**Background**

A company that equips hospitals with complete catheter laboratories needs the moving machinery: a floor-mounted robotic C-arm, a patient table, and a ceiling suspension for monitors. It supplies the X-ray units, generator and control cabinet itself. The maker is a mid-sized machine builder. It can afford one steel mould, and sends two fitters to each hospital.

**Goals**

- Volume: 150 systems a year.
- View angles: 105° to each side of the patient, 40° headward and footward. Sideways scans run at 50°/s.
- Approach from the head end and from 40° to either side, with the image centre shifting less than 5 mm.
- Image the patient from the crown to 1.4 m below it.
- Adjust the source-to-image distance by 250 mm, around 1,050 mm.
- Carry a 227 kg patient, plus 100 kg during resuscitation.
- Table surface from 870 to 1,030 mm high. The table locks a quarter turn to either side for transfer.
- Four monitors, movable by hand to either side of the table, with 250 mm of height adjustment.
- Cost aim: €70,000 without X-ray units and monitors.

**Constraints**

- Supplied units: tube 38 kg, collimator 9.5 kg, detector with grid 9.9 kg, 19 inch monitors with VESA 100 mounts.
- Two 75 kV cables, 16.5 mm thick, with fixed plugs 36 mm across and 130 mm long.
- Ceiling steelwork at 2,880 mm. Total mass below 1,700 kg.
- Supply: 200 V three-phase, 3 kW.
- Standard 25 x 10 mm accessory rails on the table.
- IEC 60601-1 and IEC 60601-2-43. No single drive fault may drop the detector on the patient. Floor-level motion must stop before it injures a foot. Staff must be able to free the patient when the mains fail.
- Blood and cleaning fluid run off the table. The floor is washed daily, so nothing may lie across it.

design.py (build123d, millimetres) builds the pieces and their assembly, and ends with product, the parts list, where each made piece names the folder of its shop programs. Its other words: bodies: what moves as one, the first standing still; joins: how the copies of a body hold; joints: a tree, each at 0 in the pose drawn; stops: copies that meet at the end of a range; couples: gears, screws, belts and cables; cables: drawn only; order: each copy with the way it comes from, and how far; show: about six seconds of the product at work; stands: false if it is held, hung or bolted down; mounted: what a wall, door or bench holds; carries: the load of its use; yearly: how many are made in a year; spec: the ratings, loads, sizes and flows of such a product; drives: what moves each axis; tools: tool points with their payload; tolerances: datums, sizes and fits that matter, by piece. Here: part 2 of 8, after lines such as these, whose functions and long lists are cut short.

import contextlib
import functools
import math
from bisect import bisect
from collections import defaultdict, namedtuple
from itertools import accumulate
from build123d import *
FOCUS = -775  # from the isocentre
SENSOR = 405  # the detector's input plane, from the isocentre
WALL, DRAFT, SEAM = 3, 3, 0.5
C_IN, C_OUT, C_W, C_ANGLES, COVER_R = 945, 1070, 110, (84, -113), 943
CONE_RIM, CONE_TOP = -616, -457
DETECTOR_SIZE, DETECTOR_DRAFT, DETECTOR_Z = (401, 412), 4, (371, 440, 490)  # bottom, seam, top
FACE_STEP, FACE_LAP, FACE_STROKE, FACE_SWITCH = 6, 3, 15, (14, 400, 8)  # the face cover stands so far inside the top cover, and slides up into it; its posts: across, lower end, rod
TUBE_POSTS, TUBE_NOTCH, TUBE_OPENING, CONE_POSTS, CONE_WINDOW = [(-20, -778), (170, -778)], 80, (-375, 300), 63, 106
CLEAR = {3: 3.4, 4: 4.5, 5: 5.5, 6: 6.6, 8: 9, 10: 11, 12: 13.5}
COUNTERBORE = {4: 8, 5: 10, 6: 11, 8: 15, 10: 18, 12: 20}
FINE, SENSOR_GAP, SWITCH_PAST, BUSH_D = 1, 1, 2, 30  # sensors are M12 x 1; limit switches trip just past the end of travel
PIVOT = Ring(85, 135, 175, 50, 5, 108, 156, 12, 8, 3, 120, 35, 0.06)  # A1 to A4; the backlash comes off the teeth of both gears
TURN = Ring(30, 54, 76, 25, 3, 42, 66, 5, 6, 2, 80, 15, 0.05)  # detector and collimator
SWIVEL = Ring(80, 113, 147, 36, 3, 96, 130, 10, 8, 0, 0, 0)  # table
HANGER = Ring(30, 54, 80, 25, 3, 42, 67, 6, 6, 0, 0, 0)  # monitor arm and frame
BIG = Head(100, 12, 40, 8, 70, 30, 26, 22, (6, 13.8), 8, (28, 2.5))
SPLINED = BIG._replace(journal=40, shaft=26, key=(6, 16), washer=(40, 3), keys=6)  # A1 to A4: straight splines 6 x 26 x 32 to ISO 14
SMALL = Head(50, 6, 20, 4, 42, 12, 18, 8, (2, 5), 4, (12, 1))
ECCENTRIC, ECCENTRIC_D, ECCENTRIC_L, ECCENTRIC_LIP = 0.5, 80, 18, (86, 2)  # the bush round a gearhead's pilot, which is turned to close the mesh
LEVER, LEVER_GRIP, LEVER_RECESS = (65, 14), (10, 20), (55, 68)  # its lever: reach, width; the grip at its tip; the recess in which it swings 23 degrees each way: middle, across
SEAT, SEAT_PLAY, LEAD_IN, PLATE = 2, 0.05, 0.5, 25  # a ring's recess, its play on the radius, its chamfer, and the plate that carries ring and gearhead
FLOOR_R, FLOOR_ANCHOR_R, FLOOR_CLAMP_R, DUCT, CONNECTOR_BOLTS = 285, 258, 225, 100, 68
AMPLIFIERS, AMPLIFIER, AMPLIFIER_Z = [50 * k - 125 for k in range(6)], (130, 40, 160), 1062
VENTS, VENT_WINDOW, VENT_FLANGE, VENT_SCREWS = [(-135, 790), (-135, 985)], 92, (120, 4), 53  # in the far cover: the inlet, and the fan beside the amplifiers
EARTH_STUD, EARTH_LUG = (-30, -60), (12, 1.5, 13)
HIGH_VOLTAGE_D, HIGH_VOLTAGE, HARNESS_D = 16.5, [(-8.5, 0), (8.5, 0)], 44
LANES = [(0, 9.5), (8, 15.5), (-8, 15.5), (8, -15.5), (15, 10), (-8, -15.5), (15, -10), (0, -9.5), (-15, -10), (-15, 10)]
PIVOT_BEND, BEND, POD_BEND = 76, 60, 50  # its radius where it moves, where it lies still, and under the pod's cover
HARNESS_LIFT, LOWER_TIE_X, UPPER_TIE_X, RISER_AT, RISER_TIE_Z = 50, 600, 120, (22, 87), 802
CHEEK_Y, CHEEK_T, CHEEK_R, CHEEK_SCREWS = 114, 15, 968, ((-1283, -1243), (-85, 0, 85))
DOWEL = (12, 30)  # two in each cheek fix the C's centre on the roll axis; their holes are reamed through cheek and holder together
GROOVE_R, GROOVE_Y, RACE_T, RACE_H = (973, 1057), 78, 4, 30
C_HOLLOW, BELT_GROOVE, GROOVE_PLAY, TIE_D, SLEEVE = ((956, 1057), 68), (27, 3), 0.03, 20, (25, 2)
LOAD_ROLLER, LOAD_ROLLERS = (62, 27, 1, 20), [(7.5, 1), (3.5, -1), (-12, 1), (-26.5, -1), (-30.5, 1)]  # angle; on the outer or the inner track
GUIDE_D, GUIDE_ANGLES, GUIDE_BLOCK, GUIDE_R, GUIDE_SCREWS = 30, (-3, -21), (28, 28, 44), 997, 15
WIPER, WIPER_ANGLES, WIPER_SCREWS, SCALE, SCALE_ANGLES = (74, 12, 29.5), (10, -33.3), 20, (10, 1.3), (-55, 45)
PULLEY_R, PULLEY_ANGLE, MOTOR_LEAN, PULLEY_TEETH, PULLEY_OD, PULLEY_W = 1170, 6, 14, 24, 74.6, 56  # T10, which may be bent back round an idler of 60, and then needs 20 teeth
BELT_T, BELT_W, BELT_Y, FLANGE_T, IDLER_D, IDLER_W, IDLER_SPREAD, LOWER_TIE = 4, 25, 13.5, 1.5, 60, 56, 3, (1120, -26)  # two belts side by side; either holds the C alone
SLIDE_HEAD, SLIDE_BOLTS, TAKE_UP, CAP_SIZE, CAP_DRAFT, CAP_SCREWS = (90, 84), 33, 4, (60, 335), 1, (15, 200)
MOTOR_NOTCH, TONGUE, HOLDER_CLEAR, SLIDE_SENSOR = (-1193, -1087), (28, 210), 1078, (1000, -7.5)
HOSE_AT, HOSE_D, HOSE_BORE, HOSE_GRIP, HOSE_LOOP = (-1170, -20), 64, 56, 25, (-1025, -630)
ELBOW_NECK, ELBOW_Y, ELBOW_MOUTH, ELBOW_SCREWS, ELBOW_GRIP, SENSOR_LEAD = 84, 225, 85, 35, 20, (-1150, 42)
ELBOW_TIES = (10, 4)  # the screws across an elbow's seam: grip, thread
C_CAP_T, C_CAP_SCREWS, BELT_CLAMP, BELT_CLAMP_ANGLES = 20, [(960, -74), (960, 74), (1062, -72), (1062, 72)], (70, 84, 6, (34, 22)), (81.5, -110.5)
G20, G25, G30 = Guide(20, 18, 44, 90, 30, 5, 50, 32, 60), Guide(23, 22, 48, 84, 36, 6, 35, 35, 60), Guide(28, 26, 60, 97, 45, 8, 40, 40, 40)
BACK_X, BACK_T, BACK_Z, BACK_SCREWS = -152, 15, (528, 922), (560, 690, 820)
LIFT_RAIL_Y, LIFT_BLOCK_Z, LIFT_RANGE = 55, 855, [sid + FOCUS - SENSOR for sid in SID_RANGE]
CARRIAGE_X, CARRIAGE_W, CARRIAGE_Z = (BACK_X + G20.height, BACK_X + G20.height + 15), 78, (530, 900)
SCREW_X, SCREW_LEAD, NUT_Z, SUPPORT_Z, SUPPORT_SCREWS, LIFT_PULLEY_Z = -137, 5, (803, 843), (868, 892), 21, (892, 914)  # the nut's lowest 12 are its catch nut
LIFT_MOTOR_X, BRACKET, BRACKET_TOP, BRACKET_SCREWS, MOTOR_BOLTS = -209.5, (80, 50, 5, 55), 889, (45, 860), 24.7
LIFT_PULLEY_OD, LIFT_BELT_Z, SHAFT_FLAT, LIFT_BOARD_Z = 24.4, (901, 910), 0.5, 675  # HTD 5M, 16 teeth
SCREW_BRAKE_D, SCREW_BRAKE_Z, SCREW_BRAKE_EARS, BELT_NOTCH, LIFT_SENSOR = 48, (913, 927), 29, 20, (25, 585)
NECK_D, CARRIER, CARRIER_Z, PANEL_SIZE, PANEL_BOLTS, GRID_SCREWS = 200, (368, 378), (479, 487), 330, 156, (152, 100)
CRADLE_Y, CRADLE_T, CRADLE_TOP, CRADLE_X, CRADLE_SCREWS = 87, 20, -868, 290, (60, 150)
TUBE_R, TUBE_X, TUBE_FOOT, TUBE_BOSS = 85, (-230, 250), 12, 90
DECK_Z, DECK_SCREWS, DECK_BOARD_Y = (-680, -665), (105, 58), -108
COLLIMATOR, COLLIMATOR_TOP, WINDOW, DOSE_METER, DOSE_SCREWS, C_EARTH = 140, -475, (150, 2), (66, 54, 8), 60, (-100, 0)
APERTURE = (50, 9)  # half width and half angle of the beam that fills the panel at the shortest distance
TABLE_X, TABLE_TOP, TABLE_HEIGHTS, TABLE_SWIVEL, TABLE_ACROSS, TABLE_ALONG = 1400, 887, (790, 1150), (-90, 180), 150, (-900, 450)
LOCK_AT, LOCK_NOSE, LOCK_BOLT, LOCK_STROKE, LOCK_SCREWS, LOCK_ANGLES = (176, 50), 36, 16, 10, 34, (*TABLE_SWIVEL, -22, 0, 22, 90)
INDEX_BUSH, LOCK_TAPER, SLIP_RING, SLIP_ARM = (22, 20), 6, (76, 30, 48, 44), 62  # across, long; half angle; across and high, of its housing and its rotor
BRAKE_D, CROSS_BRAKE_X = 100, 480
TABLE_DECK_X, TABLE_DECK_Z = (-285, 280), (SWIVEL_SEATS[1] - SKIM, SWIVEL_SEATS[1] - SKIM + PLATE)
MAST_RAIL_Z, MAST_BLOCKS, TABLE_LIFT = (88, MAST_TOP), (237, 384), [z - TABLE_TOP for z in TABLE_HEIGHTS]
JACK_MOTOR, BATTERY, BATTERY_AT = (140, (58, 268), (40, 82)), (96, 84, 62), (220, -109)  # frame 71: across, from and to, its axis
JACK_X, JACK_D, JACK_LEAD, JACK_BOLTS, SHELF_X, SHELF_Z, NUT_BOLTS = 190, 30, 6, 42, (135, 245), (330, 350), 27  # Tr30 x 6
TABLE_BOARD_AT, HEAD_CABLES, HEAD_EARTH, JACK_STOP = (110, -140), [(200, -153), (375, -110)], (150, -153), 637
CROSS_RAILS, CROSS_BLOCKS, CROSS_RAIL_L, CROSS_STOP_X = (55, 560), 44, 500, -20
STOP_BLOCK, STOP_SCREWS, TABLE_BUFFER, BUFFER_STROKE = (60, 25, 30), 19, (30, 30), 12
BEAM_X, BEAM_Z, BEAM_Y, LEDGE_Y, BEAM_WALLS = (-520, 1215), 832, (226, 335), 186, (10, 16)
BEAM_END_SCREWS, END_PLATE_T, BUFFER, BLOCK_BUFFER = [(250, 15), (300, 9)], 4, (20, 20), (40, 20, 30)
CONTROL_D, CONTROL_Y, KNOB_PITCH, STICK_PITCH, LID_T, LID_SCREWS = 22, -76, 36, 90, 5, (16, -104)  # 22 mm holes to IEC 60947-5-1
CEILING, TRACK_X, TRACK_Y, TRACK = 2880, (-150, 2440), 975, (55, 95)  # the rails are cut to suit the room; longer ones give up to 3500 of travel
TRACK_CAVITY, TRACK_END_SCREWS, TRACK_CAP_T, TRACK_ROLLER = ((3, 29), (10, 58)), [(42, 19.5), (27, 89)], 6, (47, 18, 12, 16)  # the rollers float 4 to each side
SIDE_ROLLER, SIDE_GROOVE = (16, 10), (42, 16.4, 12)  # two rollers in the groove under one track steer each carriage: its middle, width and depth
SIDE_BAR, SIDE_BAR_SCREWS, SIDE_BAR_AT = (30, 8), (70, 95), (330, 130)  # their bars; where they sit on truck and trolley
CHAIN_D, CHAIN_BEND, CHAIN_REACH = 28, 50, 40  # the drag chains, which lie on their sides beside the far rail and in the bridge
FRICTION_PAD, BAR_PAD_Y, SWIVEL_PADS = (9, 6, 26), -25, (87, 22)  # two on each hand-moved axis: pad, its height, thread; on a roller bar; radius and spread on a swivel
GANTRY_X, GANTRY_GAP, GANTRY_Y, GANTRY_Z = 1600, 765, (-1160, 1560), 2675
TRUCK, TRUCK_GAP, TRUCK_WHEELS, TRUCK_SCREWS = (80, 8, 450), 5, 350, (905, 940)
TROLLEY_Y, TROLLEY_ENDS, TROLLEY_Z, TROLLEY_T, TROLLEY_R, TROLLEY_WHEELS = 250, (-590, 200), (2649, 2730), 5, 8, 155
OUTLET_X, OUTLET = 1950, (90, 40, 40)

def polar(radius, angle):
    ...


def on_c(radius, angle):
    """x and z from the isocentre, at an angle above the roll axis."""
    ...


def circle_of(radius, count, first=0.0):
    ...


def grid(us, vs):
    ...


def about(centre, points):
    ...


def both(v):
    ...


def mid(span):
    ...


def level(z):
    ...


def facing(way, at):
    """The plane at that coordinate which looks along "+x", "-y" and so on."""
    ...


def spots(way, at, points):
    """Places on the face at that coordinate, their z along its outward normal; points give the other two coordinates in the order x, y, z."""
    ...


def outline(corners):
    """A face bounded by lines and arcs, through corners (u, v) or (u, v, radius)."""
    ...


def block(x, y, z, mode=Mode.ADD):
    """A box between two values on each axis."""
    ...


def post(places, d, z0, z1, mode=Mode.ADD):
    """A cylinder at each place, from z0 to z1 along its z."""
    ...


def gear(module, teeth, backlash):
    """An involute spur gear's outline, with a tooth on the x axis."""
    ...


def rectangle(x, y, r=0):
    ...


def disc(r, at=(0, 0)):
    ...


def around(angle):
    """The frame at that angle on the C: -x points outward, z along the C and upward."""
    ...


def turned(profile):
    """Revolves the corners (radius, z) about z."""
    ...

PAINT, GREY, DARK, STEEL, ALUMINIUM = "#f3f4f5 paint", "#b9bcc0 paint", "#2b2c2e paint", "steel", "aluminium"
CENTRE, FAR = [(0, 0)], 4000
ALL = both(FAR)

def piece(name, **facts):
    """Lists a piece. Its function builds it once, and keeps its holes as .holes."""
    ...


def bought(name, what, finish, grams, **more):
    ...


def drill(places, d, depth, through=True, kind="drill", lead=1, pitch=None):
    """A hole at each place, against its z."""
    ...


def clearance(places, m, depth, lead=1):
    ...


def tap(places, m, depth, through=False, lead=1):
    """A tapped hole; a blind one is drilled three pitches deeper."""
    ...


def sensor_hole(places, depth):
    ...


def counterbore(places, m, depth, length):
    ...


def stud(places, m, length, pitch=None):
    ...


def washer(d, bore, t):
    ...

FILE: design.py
@piece("Dowel", bought=f"ISO2338 {DOWEL[0]}x{DOWEL[1]}")
def make_dowel():
    d, length = DOWEL
    with BuildPart() as pin:
        post(CENTRE, d + 0.015, 0, length)  # m6, in holes reamed H7
        chamfer(pin.edges().filter_by(GeomType.CIRCLE), 0.1 * d)
    return pin.part


@bought("Shaft washer", "large washer 8.4 x 28 x 2.5", STEEL, 11)
def make_shaft_washer():
    return washer(BIG.washer[0], 8.4, BIG.washer[1])


@bought("Pinion washer", "shaft end washer 8.4 x 40 x 3", STEEL, 28)
def make_pinion_washer():
    return washer(SPLINED.washer[0], 8.4, SPLINED.washer[1])


@bought("Small shaft washer", "large washer 4.3 x 12 x 1", STEEL, 1)
def make_small_shaft_washer():
    return washer(SMALL.washer[0], 4.3, SMALL.washer[1])


def on_stud(length):
    with BuildPart() as buffer:
        post(CENTRE, BUFFER[0], 0, BUFFER[1])
        stud([Pos()], 6, length)
    return buffer.part


@bought("Buffer", "rubber buffer 20 x 20 with M6 x 6 stud", "black rubber", 12, material="rubber NR")
def make_buffer():
    return on_stud(6)


@bought("Stop pin", "steel stop pin 20 x 20 in a rubber sleeve, with M6 x 10 stud", "black rubber", 28)
def make_stop_pin():
    return on_stud(10)


@bought("Table buffer", "polyurethane buffer 30 x 30 with M8 x 12 stud, 20 J in 12 mm", "black rubber", 40, material="TPU")
def make_table_buffer():
    with BuildPart() as buffer:
        post(CENTRE, TABLE_BUFFER[0], 0, TABLE_BUFFER[1])
        stud([Pos()], 8, 12)
    return buffer.part


@bought("Block buffer", "polyurethane block buffer 40 x 20 x 30 with M6 x 6 stud, 20 J in 12 mm", "black rubber", 40, material="TPU")
def make_block_buffer():
    wide, high, long = BLOCK_BUFFER
    with BuildPart() as buffer:
        extrude(rectangle(both(wide / 2), both(high / 2), 4), long)
        stud([Pos()], 6, 6)
    return buffer.part


@bought("Friction pad", "spring plunger M12 with a pad of brake lining and thread lock, 70 N at the middle of its 3 mm stroke", "blackened steel", 20)
def make_friction_pad():
    """Its pad's face lies at z = 0, and drags with 25 N."""
    d, high, body = FRICTION_PAD
    with BuildPart() as unit:
        post(CENTRE, d, -high, 0)
        stud([Pos(0, 0, -high)], 12, body)
        with BuildSketch(level(-high - body)):
            RegularPolygon(3, 6, major_radius=False)
        extrude(amount=4, mode=Mode.SUBTRACT)
    return unit.part


@bought("Bonding pin", "equipotential bonding pin 6 to DIN 42801, with M6 stud", "chrome", 12)
def make_bonding_pin():
    with BuildPart() as pin:
        turned([(0, 0), (5, 0), (5, 9), (3, 9), (3, 14), (2.4, 15), (3, 16), (3, 23, 1.5), (0, 23)])
        with BuildSketch(level(9)):
            RegularPolygon(4.5, 6, major_radius=False)
        extrude(amount=3)
        stud([Pos()], 6, 10)
    return pin.part


@bought("Cable bush", "push-in rubber grommet for a 30 hole, bore 24", "black rubber", 4, material="rubber EPDM")
def make_cable_bush():
    r = BUSH_D / 2 + 0.3
    with BuildPart() as bush:
        turned([(12, -5), (r, -5), (r, 0), (r + 3, 0), (r + 3, 2), (12, 2)])
    return bush.part


@bought("Handle grommet", "push-in rubber grommet for a 6 hole, bore 4", "black rubber", 0.3, material="rubber EPDM")
def make_handle_grommet():
    with BuildPart() as bush:
        turned([(2, -3), (3.15, -3), (3.15, 0), (4.5, 0), (4.5, 1.5), (2, 1.5)])
    return bush.part


# ======== Slewing rings. The inner ring's face lies at z = 0, the outer ring's at the ring's height.
# Each has tapped holes from its face, and counterbored holes between them.

def bolts(ring, radius, tapped=True):
    return circle_of(radius, ring.count, 180 / ring.count * tapped)


def grip(ring):
    """What a screw passes of a ring before it reaches its thread."""
    return ring.height - ring.step - ring.bolt - 1


def raceway(ring, play):
    middle, rib = ring.height / 2, ring.height / 8
    return [(ring.race + play, middle - rib), (ring.race + play + rib / 2, middle), (ring.race + play, middle + rib)]


def inner_ring(ring):
    top = ring.height - ring.step
    with BuildPart() as part:
        turned([(ring.bore, 0), (ring.race, 0), *raceway(ring, 0), (ring.race, top), (ring.bore, top)])
        tap(spots("-z", 0, bolts(ring, ring.inner_bolts)), ring.bolt, 2.2 * ring.bolt)
        counterbore(spots("+z", top, bolts(ring, ring.inner_bolts, False)), ring.bolt, ring.bolt + 1, top)
    return part.part


def outer_ring(ring):
    bore = ring.race + 0.1
    with BuildPart() as part:
        turned([(bore, ring.step), *raceway(ring, 0.1), (bore, ring.height), (ring.outer, ring.height), (ring.outer, ring.step)])
        tap(spots("+z", ring.height, bolts(ring, ring.outer_bolts)), ring.bolt, 2.2 * ring.bolt)
        counterbore(spots("-z", ring.step, bolts(ring, ring.outer_bolts, False)), ring.bolt, ring.bolt + 1, ring.height - ring.step)
        if ring.teeth:
            extrude(level(ring.step) * (gear(ring.module, ring.teeth, ring.backlash) - disc(ring.outer - 1)), ring.face, (0, 0, 1))
    return part.part


PIVOT_RING = "sealed crossed-roller slewing ring 170 x 366 x 50, 120 ground teeth module 3, with absolute scale"
TURN_RING = "sealed crossed-roller slewing ring 60 x 164 x 25, 80 teeth module 2, with absolute scale"
SWIVEL_RING = "sealed crossed-roller bearing 160 x 294 x 36, with absolute scale"
HANGER_RING = "sealed crossed-roller bearing 60 x 160 x 25, preloaded"


@bought("Pivot inner ring", PIVOT_RING, STEEL, 10500)
def make_pivot_inner_ring():
    return inner_ring(PIVOT)


@bought("Pivot gear ring", PIVOT_RING, STEEL, 13500)
def make_pivot_gear_ring():
    return outer_ring(PIVOT)


@bought("Turn inner ring", TURN_RING, STEEL, 950)
def make_turn_inner_ring():
    return inner_ring(TURN)


@bought("Turn gear ring", TURN_RING, STEEL, 1650)
def make_turn_gear_ring():
    return outer_ring(TURN)


@bought("Swivel inner ring", SWIVEL_RING, STEEL, 4500)
def make_swivel_inner_ring():
    return inner_ring(SWIVEL)


@bought("Swivel outer ring", SWIVEL_RING, STEEL, 6400)
def make_swivel_outer_ring():
    return outer_ring(SWIVEL)


@bought("Hanger inner ring", HANGER_RING, STEEL, 950)
def make_hanger_inner_ring():
    return inner_ring(HANGER)


@bought("Hanger outer ring", HANGER_RING, PAINT, 1700)
def make_hanger_outer_ring():
    return outer_ring(HANGER)


# ======== Gearmotors. The flange's face lies at z = 0, and the shaft points to +z.

def flange_bolts(head, at=(0, 0)):
    return [(at[0] + u, at[1] + v) for u, v in grid(both(head.bolts), both(head.bolts))]


def gearhead(head, d, length):
    """Flange, pilot and round body, in the part that is being built."""
    extrude(rectangle(both(head.flange / 2), both(head.flange / 2), head.flange / 12), -head.thick)
    post(CENTRE, head.pilot - 0.04, 0, head.thick / 2)
    post(CENTRE, d, -head.thick - length, -head.thick)
    clearance(spots("-z", -head.thick, flange_bolts(head)), head.bolt, head.thick, lead=0)
    output_bore(head)


def output_bore(head):
    post(CENTRE, head.journal + 0.06, -head.journal, head.thick, Mode.SUBTRACT)
    post(CENTRE, head.journal + 4.06, -head.journal - 0.03, -head.journal / 2 + 0.03, Mode.SUBTRACT)


Servo = namedtuple("Servo", "at size length")
LINK_SERVO, COLUMN_SERVO = Servo(Plane((30, 0, -56), (0, -1, 0), (1, 0, 0)), 60, 170), Servo(facing("-z", -BIG.thick - 70), 60, 135)
ROLL_SERVO, LIFT_SERVO = Servo(facing("-z", -BIG.thick - 100), 80, 215), Servo(facing("-z", 0), 60, 112)
SLIDE_SERVO = Servo(Plane((0, SLIDE_HEAD[0] / 2 - 10, -SLIDE_HEAD[1] / 2), (-1, 0, 0), (0, 1, 0)), 80, 235)


def servo_sockets(at, size, length):
    """One for power, brake and encoder, and one for the joint's read head."""
    return [at.location * Pos(u, 0, length + 12) for u in both(size / 5)]


def servo(at, size, length):
    """A servo's frame from the plane at, with its brake and encoder housing and its two sockets."""
    extrude(at * rectangle(both(size / 2), both(size / 2), size / 2 - 21), length - 35)
    post([at.location], size - 4, length - 35, length)
    post(servo_sockets(at, size, length), 16, -12, 0)


def output_shaft(head, width):
    """With its bearing collar, its key or splines, and a tapped end."""
    end = head.shoulder + width - 0.5
    with BuildPart() as shaft:
        post(CENTRE, head.journal, -head.journal, head.shoulder)
        post(CENTRE, head.journal + 4, -head.journal, -head.journal / 2)
        post(CENTRE, head.shaft - 0.02, head.shoulder, end)
        with PolarLocations(0, head.keys):
            block((0, head.key[1] - 0.3), both(head.key[0] / 2 - 0.002), (head.shoulder + 2, end - 2))
        tap(spots("+z", end, CENTRE), head.screw, 2.4 * head.screw)
    return shaft.part


LINK_DRIVE = "servo gearmotor 200 V 400 W, right-angle 80:1, backlash 2 arcmin, with encoder and a power-off brake of 2.5 times its rated torque"
COLUMN_DRIVE = "servo gearmotor 200 V 400 W, planetary 80:1, backlash 1 arcmin, with power-off brake and encoder"
ROLL_DRIVE = "servo gearmotor 200 V 1.5 kW, planetary 40:1, backlash 1 arcmin, with power-off brake and encoder"
SLIDE_DRIVE = "servo gearmotor 200 V 750 W, right-angle 20:1, with power-off brake and encoder"
TURN_DRIVE = "stepper gearmotor 24 V 1.5 A, planetary 25:1, with encoder"


@bought("Link gearmotor", LINK_DRIVE, DARK, 5800)
def make_link_gearmotor():
    with BuildPart() as unit:
        gearhead(SPLINED, 84, 84)
        servo(*LINK_SERVO)
    return unit.part


@bought("Link gearmotor shaft", LINK_DRIVE, STEEL, 450)
def make_link_gearmotor_shaft():
    return output_shaft(SPLINED, PIVOT.face)


@bought("Column gearmotor", COLUMN_DRIVE, DARK, 5000)
def make_column_gearmotor():
    with BuildPart() as unit:
        gearhead(SPLINED, 84, 70)
        servo(*COLUMN_SERVO)
    return unit.part


@bought("Column gearmotor shaft", COLUMN_DRIVE, STEEL, 450)
def make_column_gearmotor_shaft():
    return output_shaft(SPLINED, PIVOT.face)


@bought("Roll gearmotor", ROLL_DRIVE, DARK, 9500)
def make_roll_gearmotor():
    with BuildPart() as unit:
        gearhead(SPLINED, 90, 100)
        servo(*ROLL_SERVO)
    return unit.part


@bought("Roll gearmotor shaft", ROLL_DRIVE, STEEL, 450)
def make_roll_gearmotor_shaft():
    return output_shaft(SPLINED, PIVOT.face)


@bought("Eccentric bush", "eccentric mounting bush 70 x 80 for a slewing gearhead, offset 0.5, with setting lever", "blackened steel", 200)
def make_eccentric_bush():
    """Its bore lies about z. Its lever stands out beside the gearhead's flange, and takes up to 0.13 out of the backlash with the gears in mesh;
    it is set at the pinion's tightest tooth, and the flange's screws then clamp lever and lip."""
    centre, (lip, t), (reach, wide) = (ECCENTRIC, 0), ECCENTRIC_LIP, LEVER
    with BuildPart() as bush:
        post([centre], ECCENTRIC_D - 0.02, 0, ECCENTRIC_L)
        post([centre], lip - 0.4, 0, t)
        extrude(ear(centre, (reach, 0), wide / 2), t)
        post([(reach, 0)], LEVER_GRIP[0], -LEVER_GRIP[1], 0)
        post(CENTRE, SPLINED.pilot, 0, ECCENTRIC_L, Mode.SUBTRACT)
    return bush.part


@bought("Slide gearmotor", SLIDE_DRIVE, DARK, 7200)
def make_slide_gearmotor():
    """Screwed on by the back of its gearhead; the motor lies along +y."""
    size, depth = SLIDE_HEAD
    with BuildPart() as unit:
        extrude(rectangle(both(size / 2), both(size / 2), 16), -depth)
        servo(*SLIDE_SERVO)
        output_bore(BIG)
        tap(spots("-z", -depth, grid(both(SLIDE_BOLTS), both(SLIDE_BOLTS))), 8, 18)
    return unit.part


SLIDE_OUTPUT = BIG._replace(shoulder=CHEEK_Y - SLIDE_HEAD[1] - PULLEY_W / 2)


@bought("Slide gearmotor shaft", SLIDE_DRIVE, STEEL, 400)
def make_slide_gearmotor_shaft():
    return output_shaft(SLIDE_OUTPUT, PULLEY_W)


@bought("Turn gearmotor", TURN_DRIVE, DARK, 420)
def make_turn_gearmotor():
    with BuildPart() as unit:
        gearhead(SMALL, 42, 49)
    return unit.part


@bought("Turn gearmotor shaft", TURN_DRIVE, STEEL, 35)
def make_turn_gearmotor_shaft():
    return output_shaft(SMALL, TURN.face)


LIFT_MOTOR = "servo motor 200 V 200 W, with power-off brake and encoder"


@bought("Lift motor", LIFT_MOTOR, DARK, 1300)
def make_lift_motor():
    with BuildPart() as unit:
        servo(*LIFT_SERVO)
        post(CENTRE, 30, 0, 3)
        post(CENTRE, 8.04, -20, 3, Mode.SUBTRACT)
        post(CENTRE, 30.06, -80.03, -19.97, Mode.SUBTRACT)
        tap(spots("+z", 0, grid(both(MOTOR_BOLTS), both(MOTOR_BOLTS))), 4, 9)
    return unit.part


@bought("Lift motor rotor", LIFT_MOTOR, STEEL, 250)
def make_lift_motor_rotor():
    with BuildPart() as rotor:
        post(CENTRE, 30, -80, -20)
        post(CENTRE, 8, -20, end := LIFT_PULLEY_Z[1] - BRACKET_TOP + BRACKET[2])
        block((-5, SHAFT_FLAT - 4), both(4), (end - 21, end), Mode.SUBTRACT)
    return rotor.part


@bought("Servo amplifier", "servo amplifier 200 V 10 A, 30 A peak, with fan, safe torque off and brake output", "#3a3d42 plastic", 900)
def make_servo_amplifier():
    """Stands on z = 0; its terminals lie on top."""
    depth, width, height = AMPLIFIER
    with BuildPart() as unit:
        block(both(width / 2), both(height / 2), (0, depth))
        block(both(width / 2), both(height / 2 + 14), (0, 3))
        block(both(9), (-height / 2, 0), (depth, depth + 8))
        clearance(spots("+z", 3, grid([0], both(height / 2 + 8))), 4, 3)
    return unit.part


VENT_BOLTS, VENT_DEPTH = grid(both(VENT_SCREWS), both(VENT_SCREWS)), {"Vent filter": 12, "Filter fan": 38}


def vent(name):
    """A louvred flange on z = 0, and a frame for filter or fan behind it."""
    (size, t), half = VENT_FLANGE, VENT_WINDOW / 2 - 0.5
    with BuildPart() as unit:
        extrude(rectangle(both(size / 2), both(size / 2), 6), t)
        extrude(rectangle(both(half), both(half), 6) - disc(half - 3), -VENT_DEPTH[name])
        with BuildSketch(), GridLocations(0, 8, 1, 10):
            SlotOverall(2 * half - 10, 5)
        extrude(amount=t, mode=Mode.SUBTRACT)
        clearance(spots("+z", t, VENT_BOLTS), 3, t)
    return unit.part


@bought("Vent filter", "louvred inlet filter for a 92 x 92 cut-out", "white plastic", 70)
def make_vent_filter():
    return vent("Vent filter")


@bought("Filter fan", "louvred exhaust fan 24 V 4 W, 50 m3/h, for a 92 x 92 cut-out", "white plastic", 220)
def make_filter_fan():
    return vent("Filter fan")


BARRELS, SENSOR_NUT = {"Read head": (45, 55), "Limit switch": (44, 45), "Table limit switch": (60, 70), "Long read head": (60, 70)}, (17, 4)


def barrel(name):
    """A threaded sensor and its tail; its face lies at z = 0 and looks to -z."""
    threaded, length = BARRELS[name]
    with BuildPart() as unit:
        stud([Pos(0, 0, threaded)], 12, threaded, FINE)
        post(CENTRE, 10, threaded, length)
    return unit.part


@bought("Read head", "absolute magnetic read head M12 x 1, 24 V", "chrome", 25)
def make_read_head():
    return barrel("Read head")


@bought("Long read head", "long absolute magnetic read head M12 x 1, 24 V", "chrome", 32)
def make_long_read_head():
    return barrel("Long read head")


@bought("Limit switch", "inductive limit switch M12 x 1, 24 V, range 4 on all metals", "chrome", 20)
def make_limit_switch():
    return barrel("Limit switch")


@bought("Table limit switch", "long inductive limit switch M12 x 1, 24 V, range 4", "chrome", 32)
def make_table_limit_switch():
    return barrel("Table limit switch")


@bought("Sensor nut", "lock nut M12 x 1 of a sensor", "chrome", 4)
def make_sensor_nut():
    across, high = SENSOR_NUT
    with BuildPart() as nut:
        with BuildSketch():
            RegularPolygon(across / 2, 6, major_radius=False)
        extrude(amount=high)
        sensor_hole(spots("+z", high, CENTRE), high)
    return nut.part


@bought("Slide scale", "self-adhesive absolute magnetic scale 10 x 1.3, curved to R 1000", "black plastic", 95)
def make_slide_scale():
    (wide, t), (first, last), web = SCALE, SCALE_ANGLES, GROOVE_Y + RACE_T
    with BuildPart() as tape:
        revolve(around(first) * rectangle([v - SLIDE_SENSOR[0] for v in both(wide / 2)], (web, web + t)), Axis.Y, last - first)
    return tape.part


SCALE_GAP = SCALE[1] + SENSOR_GAP  # from a read head to the face that carries a scale


def straight_scale(travel):
    """Along x, about the middle of its axis's travel."""
    wide, t = SCALE
    with BuildPart() as tape:
        block(both(travel / 2 + 10), both(wide / 2), (0, t))
    return tape.part


@bought("Short scale", "self-adhesive absolute magnetic scale 10 x 1.3, 320 long", "black plastic", 18)
def make_short_scale():
    return straight_scale(2 * TABLE_ACROSS)


@bought("Mast scale", "self-adhesive absolute magnetic scale 10 x 1.3, 380 long", "black plastic", 21)
def make_mast_scale():
    return straight_scale(TABLE_LIFT[1] - TABLE_LIFT[0])


@bought("Length scale", "self-adhesive absolute magnetic scale 10 x 1.3, 1370 long", "black plastic", 75)
def make_length_scale():
    return straight_scale(TABLE_ALONG[1] - TABLE_ALONG[0])


GLAND = 18


@bought("Floor connector", "floor duct connector plate: power inlet 200 V 16 A and 24 V 5 A, split glands for two high-voltage cables, coolant, data and earth", DARK, 900)
def make_floor_connector():
    with BuildPart() as unit:
        post(CENTRE, 2 * CONNECTOR_BOLTS + 18, 0, 4)
        post(CENTRE, DUCT - 4, -18, 0)
        post(CENTRE, 50, 4, GLAND - 4)
        post(HIGH_VOLTAGE, HIGH_VOLTAGE_D + 1, GLAND - 4, GLAND)
        post(LANES, 8.5, GLAND - 4, GLAND)
        clearance(spots("+z", 4, circle_of(CONNECTOR_BOLTS, 4, 45)), 5, 4)
    return unit.part


SLIP_RINGS = "slip ring with 14 gold ways of 250 V 10 A, two of them for the protective earth, with keyed plugs and a spring-steel torque arm"


@bought("Slip ring", SLIP_RINGS, DARK, 750)
def make_slip_ring():
    """Closes the table's floor duct; the cabinet's cables plug in from below."""
    d, high, rotor, _ = SLIP_RING
    with BuildPart() as unit:
        post(CENTRE, 2 * CONNECTOR_BOLTS + 18, 0, 4)
        post(CENTRE, d, -18, high)
        post(CENTRE, rotor + 0.06, -10, high, Mode.SUBTRACT)
        post(CENTRE, rotor + 8.06, -10.03, 0.03, Mode.SUBTRACT)
        clearance(spots("+z", 4, circle_of(CONNECTOR_BOLTS, 4, 45)), 5, 4)
    return unit.part


@bought("Slip ring rotor", SLIP_RINGS, "black plastic", 220)
def make_slip_ring_rotor():
    """Its arm is screwed under the deck, so that its leads turn with the table and none is twisted."""
    _, _, d, top = SLIP_RING
    with BuildPart() as rotor:
        post(CENTRE, d, -10, top)
        post(CENTRE, d + 8, -10, 0)
        extrude(level(SWIVEL.height) * ear((0, 0), (SLIP_ARM, 0), 7), -1)
        post([(SLIP_ARM, 0)], 9, SWIVEL.height - 5, SWIVEL.height)
        tap(spots("+z", SWIVEL.height, [(SLIP_ARM, 0)]), 4, 5, True)
    return rotor.part


def harness_eye(bore):
    """The harness runs along x. The upper half swings open on a hinge, so that cables are laid in with their plugs on."""
    r = bore / 2
    with BuildPart() as eye:
        post(CENTRE, 10, 0, HARNESS_LIFT - r - 1.5)
        with BuildSketch(Plane.YZ), Locations((0, HARNESS_LIFT)):
            Circle(r + 3.5)
            SlotOverall(bore + 18, 9)
            Circle(r, mode=Mode.SUBTRACT)
            Rectangle(bore + 12, 0.5, mode=Mode.SUBTRACT)
        extrude(amount=6, both=True)
        stud([Pos()], 5, 6)
    return eye.part


@bought("Harness clamp", "hinged rubber-lined cable clamp 44 with latch, on a post with M5 stud", "black plastic", 30)
def make_harness_clamp():
    return harness_eye(HARNESS_D)


@bought("Harness guide", "hinged polyamide cable guide ring 54 with latch, on a post with M5 stud", "white plastic", 25)
def make_harness_guide():
    """The harness turns and slides freely in it, so that all its length from the floor to the column shares the twist of A1, A2 and A3."""
    return harness_eye(HARNESS_D + 10)


@bought("Earth lug", "angled ring cable lug M5 with serrated lock washer", "copper", 4)
def make_earth_lug():
    reach, t, high = EARTH_LUG
    with BuildPart() as lug:
        extrude(rectangle((-reach - 5, 5), both(5), 4) - disc(2.65), t)
        post([(-reach, 0)], 7, t, high)
    return lug.part


ELBOW_RISE, ELBOW_HOLES = ELBOW_Y - CHEEK_Y - CHEEK_T, grid(both(ELBOW_SCREWS), [0])
MOUTH = Pos(0, 0, ELBOW_RISE) * Rot(90, 0, 90)


ELBOW_TIE_AT = about((-BEND, ELBOW_RISE - BEND), [polar(BEND + v, 45) for v in both(ELBOW_SCREWS)])
HOSE_ELBOW = "two-piece 90 degree flange elbow for divisible corrugated conduit 64, with brass inserts"

def elbow_half(x):
    """Stands on z = 0, and turns to -y. The halves are closed round the cables, whose plugs need not pass the bend."""
    neck = Rot(0, 0, 90)
    for d, mode in ((ELBOW_NECK, Mode.ADD), (HOSE_BORE, Mode.SUBTRACT)):
        post([neck], d, 0, ELBOW_RISE - BEND, mode)
        revolve(neck * Pos(0, 0, ELBOW_RISE - BEND) * disc(d / 2), Axis((0, -BEND, ELBOW_RISE - BEND), (1, 0, 0)), 90, mode=mode)
        post([MOUTH], d, BEND, ELBOW_MOUTH, mode)
    post([MOUTH], HOSE_D + 1, ELBOW_MOUTH - HOSE_GRIP, ELBOW_MOUTH, Mode.SUBTRACT)
    post(ELBOW_HOLES, CLEAR[5], 0, ELBOW_GRIP, Mode.SUBTRACT)
    post(ELBOW_HOLES, COUNTERBORE[5], ELBOW_GRIP, ELBOW_Y, Mode.SUBTRACT)
    block(x, ALL, ALL, Mode.INTERSECT)


@bought("Hose elbow", HOSE_ELBOW, "white plastic", 220, material="PA6")
def make_hose_elbow():
    with BuildPart() as half:
        elbow_half((0, FAR))
        tap(spots("-x", 0, ELBOW_TIE_AT), ELBOW_TIES[1], 12)
    return half.part


@bought("Hose elbow shell", HOSE_ELBOW, "white plastic", 220, material="PA6")
def make_hose_elbow_shell():
    reach, m = ELBOW_TIES
    with BuildPart() as half:
        elbow_half((-FAR, 0))
        counterbore(spots("-x", -ELBOW_NECK / 2, ELBOW_TIE_AT), m, ELBOW_NECK / 2 - reach, ELBOW_NECK / 2)
    return half.part


@bought("Ceiling outlet", "ceiling outlet with keyed plugs for mains, 24 V and four video lines", PAINT, 250)
def make_ceiling_outlet():
    long, wide, high = OUTLET
    with BuildPart() as unit:
        extrude(rectangle((-long, 0), (0, wide), 4), -high)
    return unit.part


# ======== Rollers, belts, rails and screws

def track_roller(d, width, shoulder, m, plate):
    """A stud-type track roller. The stud passes a plate under z = 0, and its nut follows."""
    with BuildPart() as unit:
        post(CENTRE, d - 0.06, shoulder, shoulder + width)
        chamfer(unit.edges().filter_by(GeomType.CIRCLE), 1)
        post(CENTRE, 0.58 * d, 0, shoulder)
        post(CENTRE, m - 0.02, -plate, 0)
        stud([Pos(0, 0, -plate)], m, m / 2 + 3)
    return unit.part


@bought("Load roller", "stud-type track roller 62 x 27, M20 eccentric stud", STEEL, 720)
def make_load_roller():
    return track_roller(*LOAD_ROLLER, CHEEK_T)


@bought("Truck roller", "stud-type track roller 47 x 18, polyamide tyre, M16 stud for 8 mm", "black plastic", 230)
def make_truck_roller():
    return track_roller(*TRACK_ROLLER, TRUCK[1])


@bought("Trolley roller", "stud-type track roller 47 x 18, polyamide tyre, M16 stud for 5 mm", "black plastic", 225)
def make_trolley_roller():
    return track_roller(*TRACK_ROLLER, TROLLEY_T)


def side_roller(shoulder):
    d, width = SIDE_ROLLER
    with BuildPart() as unit:
        post(CENTRE, d, shoulder, shoulder + width)
        chamfer(unit.edges().filter_by(GeomType.CIRCLE), 0.5)
        post(CENTRE, 12, 0, shoulder)
        stud([Pos()], 6, SIDE_BAR[1])
    return unit.part


@bought("Truck side roller", "side guide roller 16 x 10, polyamide tyre, on a 16 post with M6 stud", "black plastic", 25)
def make_truck_side_roller():
    return side_roller(CEILING - 2 * TRACK[1] - GANTRY_Z + 1)


@bought("Trolley side roller", "side guide roller 16 x 10, polyamide tyre, on a 27 post with M6 stud", "black plastic", 35)
def make_trolley_side_roller():
    return side_roller(GANTRY_Z - TROLLEY_Z[0] + 1)


CHAIN_END = (CHAIN_D / 2 + 3, CHAIN_D / 2 + 1)  # half width and half height


@bought("Chain end", "towing bracket of a 28 mm drag chain", "black plastic", 35, material="PA6")
def make_chain_end():
    """Its ear lies on z = 0, level with the chain's middle; the chain runs along x, toward -y from it."""
    wide, high = CHAIN_END
    with BuildPart() as end:
        extrude(rectangle(both(15), (wide - CHAIN_REACH - 3, 8), 3), 4)
        extrude(Plane.YZ * Pos(-CHAIN_REACH, 0) * (rectangle(both(wide), both(high), 2) - disc(CHAIN_D / 2 - 1)), 15, both=True)
        clearance(spots("+z", 4, CENTRE), 5, 4)
    return end.part


@bought("Guide roller", "stud-type track roller 30 x 12, M12 stud", STEEL, 90)
def make_guide_roller():
    with BuildPart() as unit:
        post(CENTRE, GUIDE_D - 0.06, 1, 13)
        chamfer(unit.edges().filter_by(GeomType.CIRCLE), 1)
        post(CENTRE, 20, 0, 1)
        stud([Pos()], 12, 22)
    return unit.part


@bought("Belt idler", "plain belt idler 60 x 56 on two ball bearings, bore 20", ALUMINIUM, 450)
def make_belt_idler():
    return washer(IDLER_D, 20, IDLER_W)


def toothed(d, teeth, groove, z0, z1):
    post(CENTRE, d, z0, z1)
    post(circle_of(d / 2, teeth), groove, z0, z1, Mode.SUBTRACT)


@bought("Slide pulley", "twin timing pulley T10, 24 teeth, 56 wide, with three flanges, bore 22 with keyway", ALUMINIUM, 550)
def make_slide_pulley():
    with BuildPart() as pulley:
        toothed(PULLEY_OD, PULLEY_TEETH, 5, 0, PULLEY_W)
        for z in (0, (PULLEY_W - FLANGE_T) / 2, PULLEY_W - FLANGE_T):
            post(CENTRE, PULLEY_OD + 2.5 * BELT_T, z, z + FLANGE_T)
        post(CENTRE, BIG.shaft, 0, PULLEY_W, Mode.SUBTRACT)
        block((0, BIG.key[1]), both(BIG.key[0] / 2), (0, PULLEY_W), Mode.SUBTRACT)
    return pulley.part


BELT_R = C_OUT - BELT_GROOVE[1]
IDLER_R, BELT_RAMP = BELT_R + 2 * BELT_T + IDLER_D / 2, 9.5
SLIDE_BELT = "open timing belt T10, 25 wide, polyurethane with steel cords"


@bought("Slide belt", SLIDE_BELT, "#4a4b4e plastic", 400, material="TPU")
def make_slide_belt():
    """The run that lies on the C's back, teeth inward."""
    with BuildPart() as belt:
        revolve(around(BELT_CLAMP_ANGLES[1] + BELT_RAMP) * rectangle((-BELT_R - BELT_T, -BELT_R), both(BELT_W / 2)), Axis.Y, BELT_CLAMP_ANGLES[0] - BELT_CLAMP_ANGLES[1] - 2 * BELT_RAMP)
    return belt.part


@bought("Slide belt end", SLIDE_BELT, "#4a4b4e plastic", 28, material="TPU")
def make_slide_belt_end():
    """Rises from the groove onto its anchor; in the frame of the anchor's angle."""
    half, top = BELT_CLAMP[0] / 2, C_OUT + BELT_CLAMP[2]
    with BuildPart() as end:
        extrude(Plane.XZ * outline([on_c(BELT_R, -BELT_RAMP), (-top, -half), (-top, half), (-top - BELT_T, half), (-top - BELT_T, -half), on_c(BELT_R + BELT_T, -BELT_RAMP)]), BELT_W / 2, both=True)
    return end.part


ANCHOR_BOLTS = grid(both(BELT_CLAMP[3][0]), both(BELT_CLAMP[3][1]))


@bought("Belt anchor", "toothed clamping plate T10 for a width of 50, 7 teeth", ALUMINIUM, 75)
def make_belt_anchor():
    long, wide, t, _ = BELT_CLAMP
    with BuildPart() as anchor:
        block(both(wide / 2), both(long / 2), (0, t))
        for y in range(-30, 31, 10):
            extrude(Plane.YZ * outline([(y - 1.8, t - 2.5), (y + 1.8, t - 2.5), (y + 2.7, t), (y - 2.7, t)]), wide, both=True, mode=Mode.SUBTRACT)
        clearance(spots("+z", t, ANCHOR_BOLTS), 6, t)
    return anchor.part


@bought("Slide belt loop", SLIDE_BELT, "#4a4b4e plastic", 45, material="TPU")
def make_slide_belt_loop():
    """The loop that the idlers lift off the C and lead round the pulley; in the frame of the pulley's angle."""
    big, small = PULLEY_OD / 2 + BELT_T / 2 + 0.02, IDLER_D / 2 + BELT_T / 2
    pulley, idler = Vector(-PULLEY_R, 0), Vector(on_c(IDLER_R, IDLER_SPREAD))
    way = (idler - pulley).normalized().rotate(Axis.Z, math.degrees(math.acos((big + small) / (idler - pulley).length)))
    foot = -idler.normalized()
    flip = lambda v: Vector(v.X, -v.Y)

    def edge(out):
        arc = [idler + d * (small - out) for d in (foot, Vector(0, -1), -way)]
        wrap = [pulley + d * (big + out) for d in (way, Vector(-1, 0), flip(way))]
        return [Edge.make_three_point_arc(*arc), Edge.make_line(arc[2], wrap[0]), Edge.make_three_point_arc(*wrap), Edge.make_line(wrap[2], flip(arc[2])), Edge.make_three_point_arc(*map(flip, arc[::-1]))]

    a, b = edge(BELT_T / 2 - 0.02), edge(0.02 - BELT_T / 2)
    with BuildPart() as loop:
        extrude(Plane.XZ * Face(Wire([*a, *b, Edge.make_line(a[0] @ 0, b[0] @ 0), Edge.make_line(a[-1] @ 1, b[-1] @ 1)])), BELT_W / 2, both=True)
    return loop.part


PULLEY_SET_SCREW = spots("+x", 9, [(0, 4)])[0]


@bought("Lift pulley", "timing pulley HTD 5M, 16 teeth, for a 9 belt, hub with set screw M4, D-shaped bore 8", ALUMINIUM, 25)
def make_lift_pulley():
    low, high = (z - LIFT_PULLEY_Z[0] for z in LIFT_BELT_Z)
    with BuildPart() as pulley:
        toothed(LIFT_PULLEY_OD, 16, 3, low - 0.5, high + 0.5)
        post(CENTRE, 18, 0, low - 1.5)
        for z in (low - 1.5, high + 0.5):
            post(CENTRE, 28, z, z + 1)
        post(CENTRE, 8, 0, high + 2, Mode.SUBTRACT)
        block((4.02 - SHAFT_FLAT, 4.5), both(2.5), (1.02, high + 1.5))
        tap([PULLEY_SET_SCREW], 4, 5, True)
    return pulley.part


@bought("Lift belt", "timing belt HTD 225-5M-9", "black rubber", 8, material="rubber CR")
def make_lift_belt():
    with BuildPart() as belt:
        with BuildSketch():
            SlotCenterToCenter(SCREW_X - LIFT_MOTOR_X, LIFT_PULLEY_OD + 3.4)
            SlotCenterToCenter(SCREW_X - LIFT_MOTOR_X, LIFT_PULLEY_OD + 0.04, mode=Mode.SUBTRACT)
        extrude(amount=LIFT_BELT_Z[1] - LIFT_BELT_Z[0])
    return belt.part


def rail_section(guide, play=0):
    w, h = guide.rail_w / 2 + play, guide.rail_h
    half = [(w, 0), (w, 0.4 * h), (w - 2, 0.5 * h), (w - 2, 0.6 * h), (w, 0.7 * h), (w, h + play)]
    return Plane.YZ * outline(half + [(-u, v) for u, v in half[::-1]])


def rail_grip(guide):
    return guide.rail_h - guide.bolt - 2


def rail_holes(guide, ends):
    count = int((ends[1] - ends[0] - 25) / guide.pitch)
    return [mid(ends) + guide.pitch * (k - count / 2) for k in range(count + 1)]


def profile_rail(guide, ends):
    """Along x, its foot on z = 0."""
    with BuildPart() as rail:
        extrude(Pos(ends[0], 0, 0) * rail_section(guide), ends[1] - ends[0])
        counterbore(spots("+z", guide.rail_h, grid(rail_holes(guide, ends), [0])), guide.bolt, guide.bolt + 2, guide.rail_h)
    return rail.part


def block_bolts(guide, at=0):
    return grid((at - guide.along / 2, at + guide.along / 2), both(guide.across / 2))


def runner_block(guide):
    with BuildPart() as runner:
        block(both(guide.block_l / 2), both(guide.block_w / 2), (guide.height / 6, guide.height))
        extrude(rail_section(guide, 0.03), guide.block_l, both=True, mode=Mode.SUBTRACT)
        tap(spots("+z", guide.height, block_bolts(guide)), guide.bolt, guide.bolt + 6.5)
    return runner.part


def from_middle(distances):
    return sorted(d * way for d in distances for way in (-1, 1))


BEAM_MID, BEAM_HALF = sum(BEAM_X) / 2, (BEAM_X[1] - BEAM_X[0]) / 2
LIFT_GUIDE, MAST_GUIDE = "profile rail guide size 20, 394 long, one long block", "profile rail roller guide size 30, 610 long, two blocks of 82 kN static rating"
CROSS_GUIDE, LONG_GUIDE = "profile rail guide size 25, 500 long, two blocks", "profile rail guide size 25, 1735 long, two blocks and a spring-applied brake of 750 N, released by 24 V 10 W"


@bought("Lift rail", LIFT_GUIDE, STEEL, 900)
def make_lift_rail():
    return profile_rail(G20, BACK_Z)


@bought("Lift block", LIFT_GUIDE, STEEL, 400)
def make_lift_block():
    return runner_block(G20)


@bought("Mast rail", MAST_GUIDE, STEEL, 2700)
def make_mast_rail():
    return profile_rail(G30, MAST_RAIL_Z)


@bought("Mast block", MAST_GUIDE, STEEL, 900)
def make_mast_block():
    return runner_block(G30)


@bought("Cross rail", CROSS_GUIDE, STEEL, 1600)
def make_cross_rail():
    return profile_rail(G25, both(CROSS_RAIL_L / 2))


@bought("Cross block", CROSS_GUIDE, STEEL, 520)
def make_cross_block():
    return runner_block(G25)


@bought("Length rail", LONG_GUIDE, STEEL, 5600)
def make_length_rail():
    return profile_rail(G25, both(BEAM_HALF))


@bought("Length block", LONG_GUIDE, STEEL, 520)
def make_length_block():
    return runner_block(G25)


@bought("Rail brake", LONG_GUIDE, DARK, 650)
def make_rail_brake():
    return runner_block(G25)


@bought("Magnet brake", "permanent-magnet brake 100 x 36 with floating pole face, pull 2600 N, released by 24 V 12 W", DARK, 1900)
def make_magnet_brake():
    """Its back lies at z = 0."""
    with BuildPart() as unit:
        post(CENTRE, BRAKE_D, 0, G25.height - 0.02)
        tap(spots("-z", 0, CENTRE), 8, 14)
    return unit.part


SWIVEL_LOCK, LOCK_BOLTS = "solenoid index bolt 16, ground, with a tapered tip of 12 degrees, stroke 10, spring-applied, drawn by 24 V 12 W", grid(both(LOCK_SCREWS), [0])
LOCK_REACH, LOCK_TOP = TABLE_DECK_Z[1] - PLATE, 70


@bought("Swivel lock", SWIVEL_LOCK, DARK, 1300)
def make_swivel_lock():
    """Its flange lies on z = 0; its nose guides the bolt down to the floor plate."""
    with BuildPart() as unit:
        extrude(rectangle(both(LOCK_SCREWS + 8), both(25), 6), 6)
        post(CENTRE, 50, 6, LOCK_TOP)
        post(CENTRE, LOCK_NOSE - 0.02, 2 - LOCK_REACH, 0)
        post(CENTRE, LOCK_BOLT + 0.01, -LOCK_REACH, 12, Mode.SUBTRACT)
        post(CENTRE, 24.06, 11, 20.03 + LOCK_STROKE, Mode.SUBTRACT)
        clearance(spots("+z", 6, LOCK_BOLTS), 6, 6)
    return unit.part


@bought("Swivel lock bolt", SWIVEL_LOCK, STEEL, 150)
def make_swivel_lock_bolt():
    """Its spring seats its taper in a bush before its collar lands, so that only its guide's 0.01 is left as play: 0.1 at the isocentre."""
    r, tip = LOCK_BOLT / 2, 2 - LOCK_STROKE
    with BuildPart() as bolt:
        turned([(0, tip - LOCK_REACH), (taper_at(tip), tip - LOCK_REACH, 1.5), (r, 1 - LOCK_REACH), (r, 12), (12, 12), (12, 20), (0, 20)])
    return bolt.part


def taper_at(z):
    """The radius of the bolt's taper, at a height above the floor plate."""
    return LOCK_BOLT / 2 + (z - 1) * math.tan(math.radians(LOCK_TAPER))


@bought("Index bush", "hardened and ground index bush 22 n6 x 20, tapered 12 degrees for a bolt of 16", STEEL, 35)
def make_index_bush():
    """Its mouth lies at z = 0."""
    d, length = INDEX_BUSH
    r = d / 2 + 0.015
    with BuildPart() as bush:
        turned([(taper_at(0), 0), (taper_at(-length), -length), (r - LEAD_IN, -length), (r, 2 - length), (r, 0)])
    return bush.part


BATTERY_BOLTS = grid([0], both(BATTERY[1] / 2 + 6))


@bought("Release battery", "sealed lead buffer battery 24 V 1.2 Ah with charger and 3 A fuse", "black plastic", 1300)
def make_release_battery():
    """Frees the top's brakes and the swivel's bolt when the mains fail."""
    long, wide, high = BATTERY
    with BuildPart() as unit:
        extrude(rectangle(both(long / 2), both(wide / 2), 4), high)
        extrude(rectangle(both(15), both(wide / 2 + 12), 4), 2)
        clearance(spots("+z", 2, BATTERY_BOLTS), 4, 2)
    return unit.part


BALL_SCREW = "ball screw 12 x 5 with block nut, catch nut in the block's lower end, and end stop"
NUT_SCREWS = grid(both(12), (NUT_Z[0] + 7, NUT_Z[1] - 7))


@bought("Ball screw", BALL_SCREW, STEEL, 310)
def make_ball_screw():
    with BuildPart() as screw:
        post(CENTRE, 12, end := NUT_Z[0] + LIFT_RANGE[0] - SWITCH_PAST - 1, SUPPORT_Z[0])
        post(CENTRE, 20, end - 6, end)
        post(CENTRE, 8, SUPPORT_Z[0], SCREW_BRAKE_Z[1])
        block((4 - SHAFT_FLAT, 5), both(4), (LIFT_PULLEY_Z[0] + 1, SCREW_BRAKE_Z[1]), Mode.SUBTRACT)
    return screw.part


@bought("Ball nut", BALL_SCREW, STEEL, 240)
def make_ball_nut():
    """The catch nut's thread runs free in the screw's, and takes the load if the balls are lost."""
    front = CARRIAGE_X[0] - SCREW_X
    with BuildPart() as nut:
        block((-13, front), both(17), NUT_Z)
        post(CENTRE, 12.06, *NUT_Z, Mode.SUBTRACT)
        tap(spots("+x", front, NUT_SCREWS), 5, 12)
    return nut.part


@bought("Screw support", "fixed support unit with paired angular ball bearings and lock nut, bore 8", "blackened steel", 260)
def make_screw_support():
    with BuildPart() as unit:
        block((BACK_X - SCREW_X, 13), both(30), (SUPPORT_Z[0] + 0.02, SUPPORT_Z[1] - 0.02))
        post(CENTRE, 8.04, *SUPPORT_Z, Mode.SUBTRACT)
        counterbore(spots("+x", 13, grid(both(SUPPORT_SCREWS), [sum(SUPPORT_Z) / 2])), 5, 8, 28)
    return unit.part


SCREW_BRAKE = "flat spring-applied brake 48 x 14, 0.6 Nm, released by 24 V 7 W, hub with D-shaped bore 8"
SCREW_BRAKE_BOLTS = grid([BACK_X - BACK_T / 2 - SCREW_X], both(SCREW_BRAKE_EARS))


@bought("Screw brake", SCREW_BRAKE, DARK, 130)
def make_screw_brake():
    """Holds the ball screw itself, with three times the torque that the detector's weight puts on it. Its flange lies on the back plate's top."""
    low, high = SCREW_BRAKE_Z
    with BuildPart() as brake:
        post(CENTRE, SCREW_BRAKE_D, low, high)
        extrude(level(BACK_Z[1]) * rectangle((BACK_X - BACK_T - SCREW_X, 0), both(SCREW_BRAKE_EARS + 6), 4), 3)
        post(CENTRE, 14.06, low, high, Mode.SUBTRACT)
        post(CENTRE, 40.06, low + 2.97, low + 5.03, Mode.SUBTRACT)
        clearance(spots("+z", BACK_Z[1] + 3, SCREW_BRAKE_BOLTS), 4, 3)
    return brake.part


@bought("Screw brake disc", SCREW_BRAKE, STEEL, 25)
def make_screw_brake_disc():
    low, high = SCREW_BRAKE_Z
    with BuildPart() as rotor:
        post(CENTRE, 14, low, high)
        post(CENTRE, 40, low + 3, low + 5)
        extrude(level(low) * (disc(4) - rectangle((4.02 - SHAFT_FLAT, 5), both(4))), high - low, (0, 0, 1), mode=Mode.SUBTRACT)
    return rotor.part


JACK_DRIVE, JACK_SCREW = "induction motor 200 V 400 W, frame 71, with worm gearbox 11:1, hollow output", "lead screw Tr30 x 6, self-locking, with bronze flange nut, safety nut and end stop"
JACK_H = 105


@bought("Jack gearmotor", JACK_DRIVE, "#5d6f80 paint", 11000)
def make_jack_gearmotor():
    """Stands on z = 0; the motor lies toward -x, with its terminal box toward -y."""
    d, (flange, cowl), (y, z) = JACK_MOTOR
    with BuildPart() as unit:
        block(both(52), both(52), (0, 10))
        post(CENTRE, 92, 10, JACK_H)
        post([Pos(0, y, z) * Rot(0, -90, 0)], 44, -28, flange)
        post([Pos(0, y, z) * Rot(0, -90, 0)], d, flange, cowl)
        block((-flange - 90, -flange - 20), (y - d / 2 - 25, y), (z - 30, z + 30))
        post(CENTRE, 40.06, 20, JACK_H, Mode.SUBTRACT)
        post(CENTRE, 60.06, 19.97, 50.03, Mode.SUBTRACT)
        drill(spots("+z", 10, JACK_FEET), CLEAR[8], 10, lead=0)
    return unit.part


JACK_FEET = [(-JACK_BOLTS, -JACK_BOLTS), (JACK_BOLTS, -JACK_BOLTS), (JACK_BOLTS, JACK_BOLTS)]


@bought("Jack gearmotor shaft", JACK_DRIVE, STEEL, 1000)
def make_jack_gearmotor_shaft():
    with BuildPart() as shaft:
        post(CENTRE, 60, 20, 50)
        post(CENTRE, 40, 50, JACK_H + 3)
        post(CENTRE, 20, 55, JACK_H + 3, Mode.SUBTRACT)
        block((0, 12.8), both(3), (55, JACK_H + 3), Mode.SUBTRACT)
    return shaft.part


@bought("Jack screw", JACK_SCREW, STEEL, 2700)
def make_jack_screw():
    with BuildPart() as screw:
        post(CENTRE, 20, 58, JACK_H + 3)
        block((0, 12.5), both(2.99), (62, JACK_H))
        post(CENTRE, JACK_D, JACK_H + 3, end := JACK_STOP - TABLE_DECK_Z[1])
        post(CENTRE, JACK_D + 6, end, end + 10)
    return screw.part


@bought("Jack nut", JACK_SCREW, "bronze", 900)
def make_jack_nut():
    """Its flange bears on z = 0 from below."""
    with BuildPart() as nut:
        post(CENTRE, 92, -14, 0)
        post(CENTRE, 46, -32, 35)
        post(CENTRE, JACK_D + 0.1, -32, 35, Mode.SUBTRACT)
        tap(spots("+z", 0, grid(both(NUT_BOLTS), both(NUT_BOLTS))), 6, 14, True)
    return nut.part


# ======== Imaging units

def cradle_seat(x):
    """The C's inner face under x."""
    return -math.sqrt(C_IN**2 - x**2)


CRADLE_BOLTS = grid(from_middle(CRADLE_SCREWS), both(CRADLE_Y + CRADLE_T / 2))
DECK_BOLTS = grid(both(DECK_SCREWS[0]), both(DECK_SCREWS[1]))
CONE_BOLTS = grid(both(CONE_POSTS), both(CONE_POSTS))


@bought("X-ray tube", "oil-cooled X-ray tube assembly 125 kV, rotating anode on a liquid-metal bearing, lead-lined housing with two 75 kV sockets and a thermal switch", "#c9c6b8 paint", 38000)
def make_x_ray_tube():
    along = Pos(0, 0, FOCUS) * Rot(0, 90, 0)
    with BuildPart() as unit:
        post([along], 2 * TUBE_R, *TUBE_X)
        fillet(unit.edges().filter_by(GeomType.CIRCLE), 18)
        block(both(170), both(CRADLE_Y + CRADLE_T), (CRADLE_TOP, CRADLE_TOP + TUBE_FOOT))
        block(both(170), both(45), (CRADLE_TOP, FOCUS - 60))
        for x in both(DECK_SCREWS[0]):
            block((x - 15, x + 15), both(72), (FOCUS, DECK_Z[0]))
        post(CENTRE, 56, FOCUS, DECK_Z[0] - 1)
        post(spots("+y", 0, TUBE_POSTS), 24, -TUBE_BOSS, TUBE_BOSS)
        post(spots("-x", TUBE_X[0], [(y, FOCUS - 15) for y in both(24)]), 36, -1, 14)
        post(spots("-x", TUBE_X[0], [(y, FOCUS + 28) for y in (-24, 0, 24)]), 18, -1, 14)
        clearance(spots("+z", CRADLE_TOP + TUBE_FOOT, CRADLE_BOLTS), 8, TUBE_FOOT)
        tap(spots("+z", DECK_Z[0], DECK_BOLTS), 6, 14)
        tap(spots("+y", TUBE_BOSS, TUBE_POSTS) + spots("-y", -TUBE_BOSS, TUBE_POSTS), 5, 10)
    return unit.part


@bought("Collimator", "collimator 24 V with motorised lead leaves, changer for 12 filters and two compensation filters", DARK, 9500)
def make_collimator():
    base = DECK_Z[1] + TURN.height
    with BuildPart() as unit:
        post(CENTRE, 2 * TURN.outer, base, CONE_RIM + 4)
        extrude(level(CONE_RIM + 4) * rectangle(both(COLLIMATOR / 2), both(COLLIMATOR / 2), 8), COLLIMATOR_TOP - CONE_RIM - 4)
        extrude(level(COLLIMATOR_TOP) * -rectangle(both(APERTURE[0]), both(APERTURE[0])), COLLIMATOR_TOP - base, taper=APERTURE[1], mode=Mode.SUBTRACT)
        tap(spots("-z", base, bolts(TURN, TURN.outer_bolts)), TURN.bolt, 12)
        tap(spots("+z", COLLIMATOR_TOP, CONE_BOLTS), 5, 10)
        tap(spots("+z", COLLIMATOR_TOP, grid(both(DOSE_SCREWS), [0])), 4, 10)
    return unit.part


@bought("Dose meter", "dose-area ion chamber", "clear", 120, material="PC")
def make_dose_meter():
    long, wide, t = DOSE_METER
    with BuildPart() as unit:
        extrude(rectangle(both(long), both(wide), 4), t)
        clearance(spots("+z", t, grid(both(DOSE_SCREWS), [0])), 4, t)
    return unit.part


PANEL_CORNERS, GRID_BOLTS = grid(both(PANEL_BOLTS), both(PANEL_BOLTS)), grid(both(GRID_SCREWS[0]), both(GRID_SCREWS[1]))
PANEL_FACE, PANEL_GRIP = SENSOR - 5, 28


@bought("Flat panel", "flat panel detector 24 V, caesium iodide, 294 x 294 active, with inputs for four keys and a capacitive foil", DARK, 9000)
def make_flat_panel():
    with BuildPart() as unit:
        extrude(level(PANEL_FACE) * rectangle(both(PANEL_SIZE / 2), both(PANEL_SIZE / 2), 6), 45)
        post(PANEL_CORNERS, 16, PANEL_FACE + 45, CARRIER_Z[0])
        counterbore(spots("-z", PANEL_FACE, PANEL_CORNERS), 5, CARRIER_Z[0] - PANEL_FACE - PANEL_GRIP, CARRIER_Z[0] - PANEL_FACE)
        tap(spots("-z", PANEL_FACE, GRID_BOLTS), 4, 9)
    return unit.part


@bought("Grid", "anti-scatter grid 13:1, 70 lines per cm", "black plastic", 900)
def make_grid():
    with BuildPart() as unit:
        extrude(rectangle(both(160), both(148), 4), -4)
        clearance(spots("-z", -4, GRID_BOLTS), 4, 4)
    return unit.part


@bought("Collision sensor", "capacitive collision sensor foil 336 x 336, aluminised and X-ray transparent, 24 V", ALUMINIUM, 60)
def make_collision_sensor():
    """Slows the stand before anything touches the face."""
    with BuildPart() as foil:
        extrude(rectangle(both(168), both(168), 10), 1)
    return foil.part


COLLISION_SWITCH = "sprung switch post 24 V for a collision cover, with swivelling tip: 6 N preload, stroke 15, its break contact opens after 1.5"
FACE_INSIDE, PLUNGER_HEAD = DETECTOR_Z[0] + WALL, (FACE_SWITCH[1] + 20, FACE_SWITCH[1] + 24)


@bought("Collision switch", COLLISION_SWITCH, "black plastic", 28)
def make_collision_switch():
    """Hangs under the carrier."""
    d, end, rod = FACE_SWITCH
    with BuildPart() as unit:
        post(CENTRE, d, end, CARRIER_Z[0])
        stud([Pos(0, 0, CARRIER_Z[0]) * Rot(180, 0, 0)], 5, 7)
        post(CENTRE, rod + 0.1, end, PLUNGER_HEAD[0], Mode.SUBTRACT)
        post(CENTRE, rod + 3.1, PLUNGER_HEAD[0], PLUNGER_HEAD[1] + FACE_STROKE, Mode.SUBTRACT)
    return unit.part


@bought("Collision plunger", COLLISION_SWITCH, STEEL, 18)
def make_collision_plunger():
    rod = FACE_SWITCH[2]
    with BuildPart() as plunger:
        post(CENTRE, rod, FACE_INSIDE, PLUNGER_HEAD[0])
        post(CENTRE, rod + 3, *PLUNGER_HEAD)
        tap(spots("-z", FACE_INSIDE, CENTRE), 5, 10)
    return plunger.part


@bought("Collimator sensor", "small capacitive collision sensor foil, 24 V", "copper", 10)
def make_collimator_sensor():
    outer, inner = WINDOW[0] / 2, CONE_WINDOW / 2 + 2
    with BuildPart() as foil:
        extrude(rectangle(both(outer), both(outer), 16) - rectangle(both(inner), both(inner), 10) - [disc(5.5, at) for at in CONE_BOLTS], -1)
    return foil.part


@bought("Detector key", "self-adhesive membrane key 90 x 16", "#a9adb2 plastic", 4)
def make_detector_key():
    with BuildPart() as key:
        extrude(rectangle(both(45), both(8), 4), 1.5)
    return key.part


@bought("Status lamp", "self-adhesive LED bar 24 V 1 W, 110 x 14", "#35d0d0 plastic", 8)
def make_status_lamp():
    with BuildPart() as lamp:
        extrude(rectangle(both(55), both(7), 6), 2)
    return lamp.part


# ======== Controls and monitors

def control(head):
    """For a 22 mm hole: its head (radius, z) stands on the panel at z = 0, over a threaded bush and a contact block."""
    with BuildPart() as unit:
        turned([(0, 0), *head, (0, head[-1][1])])
        stud([Pos()], CONTROL_D, 14)
        post(CENTRE, 19, -32, -14)
    return unit.part


@bought("Table grip", "mushroom grip switch 24 V for a 22 mm hole", "white plastic", 140)
def make_table_grip():
    return control([(22, 0), (22, 8), (15, 12), (15, 45), (31, 52, 4), (31, 95, 9)])


@bought("Stand joystick", "three-axis joystick 24 V with enabling key for a 22 mm hole", "white plastic", 130)
def make_stand_joystick():
    return control([(24, 0), (24, 38, 3), (18, 44), (18, 60), (22, 64), (22, 100, 7)])


@bought("Small joystick", "two-axis joystick 24 V for a 22 mm hole", "white plastic", 90)
def make_small_joystick():
    return control([(20, 0), (20, 14, 3), (10, 20), (10, 32), (17, 36), (17, 84, 6)])


@bought("Leaf knob", "collimator knob with encoder 24 V for a 22 mm hole", "white plastic", 45)
def make_leaf_knob():
    return control([(14, 0), (14, 6), (12, 8), (12, 44, 4)])
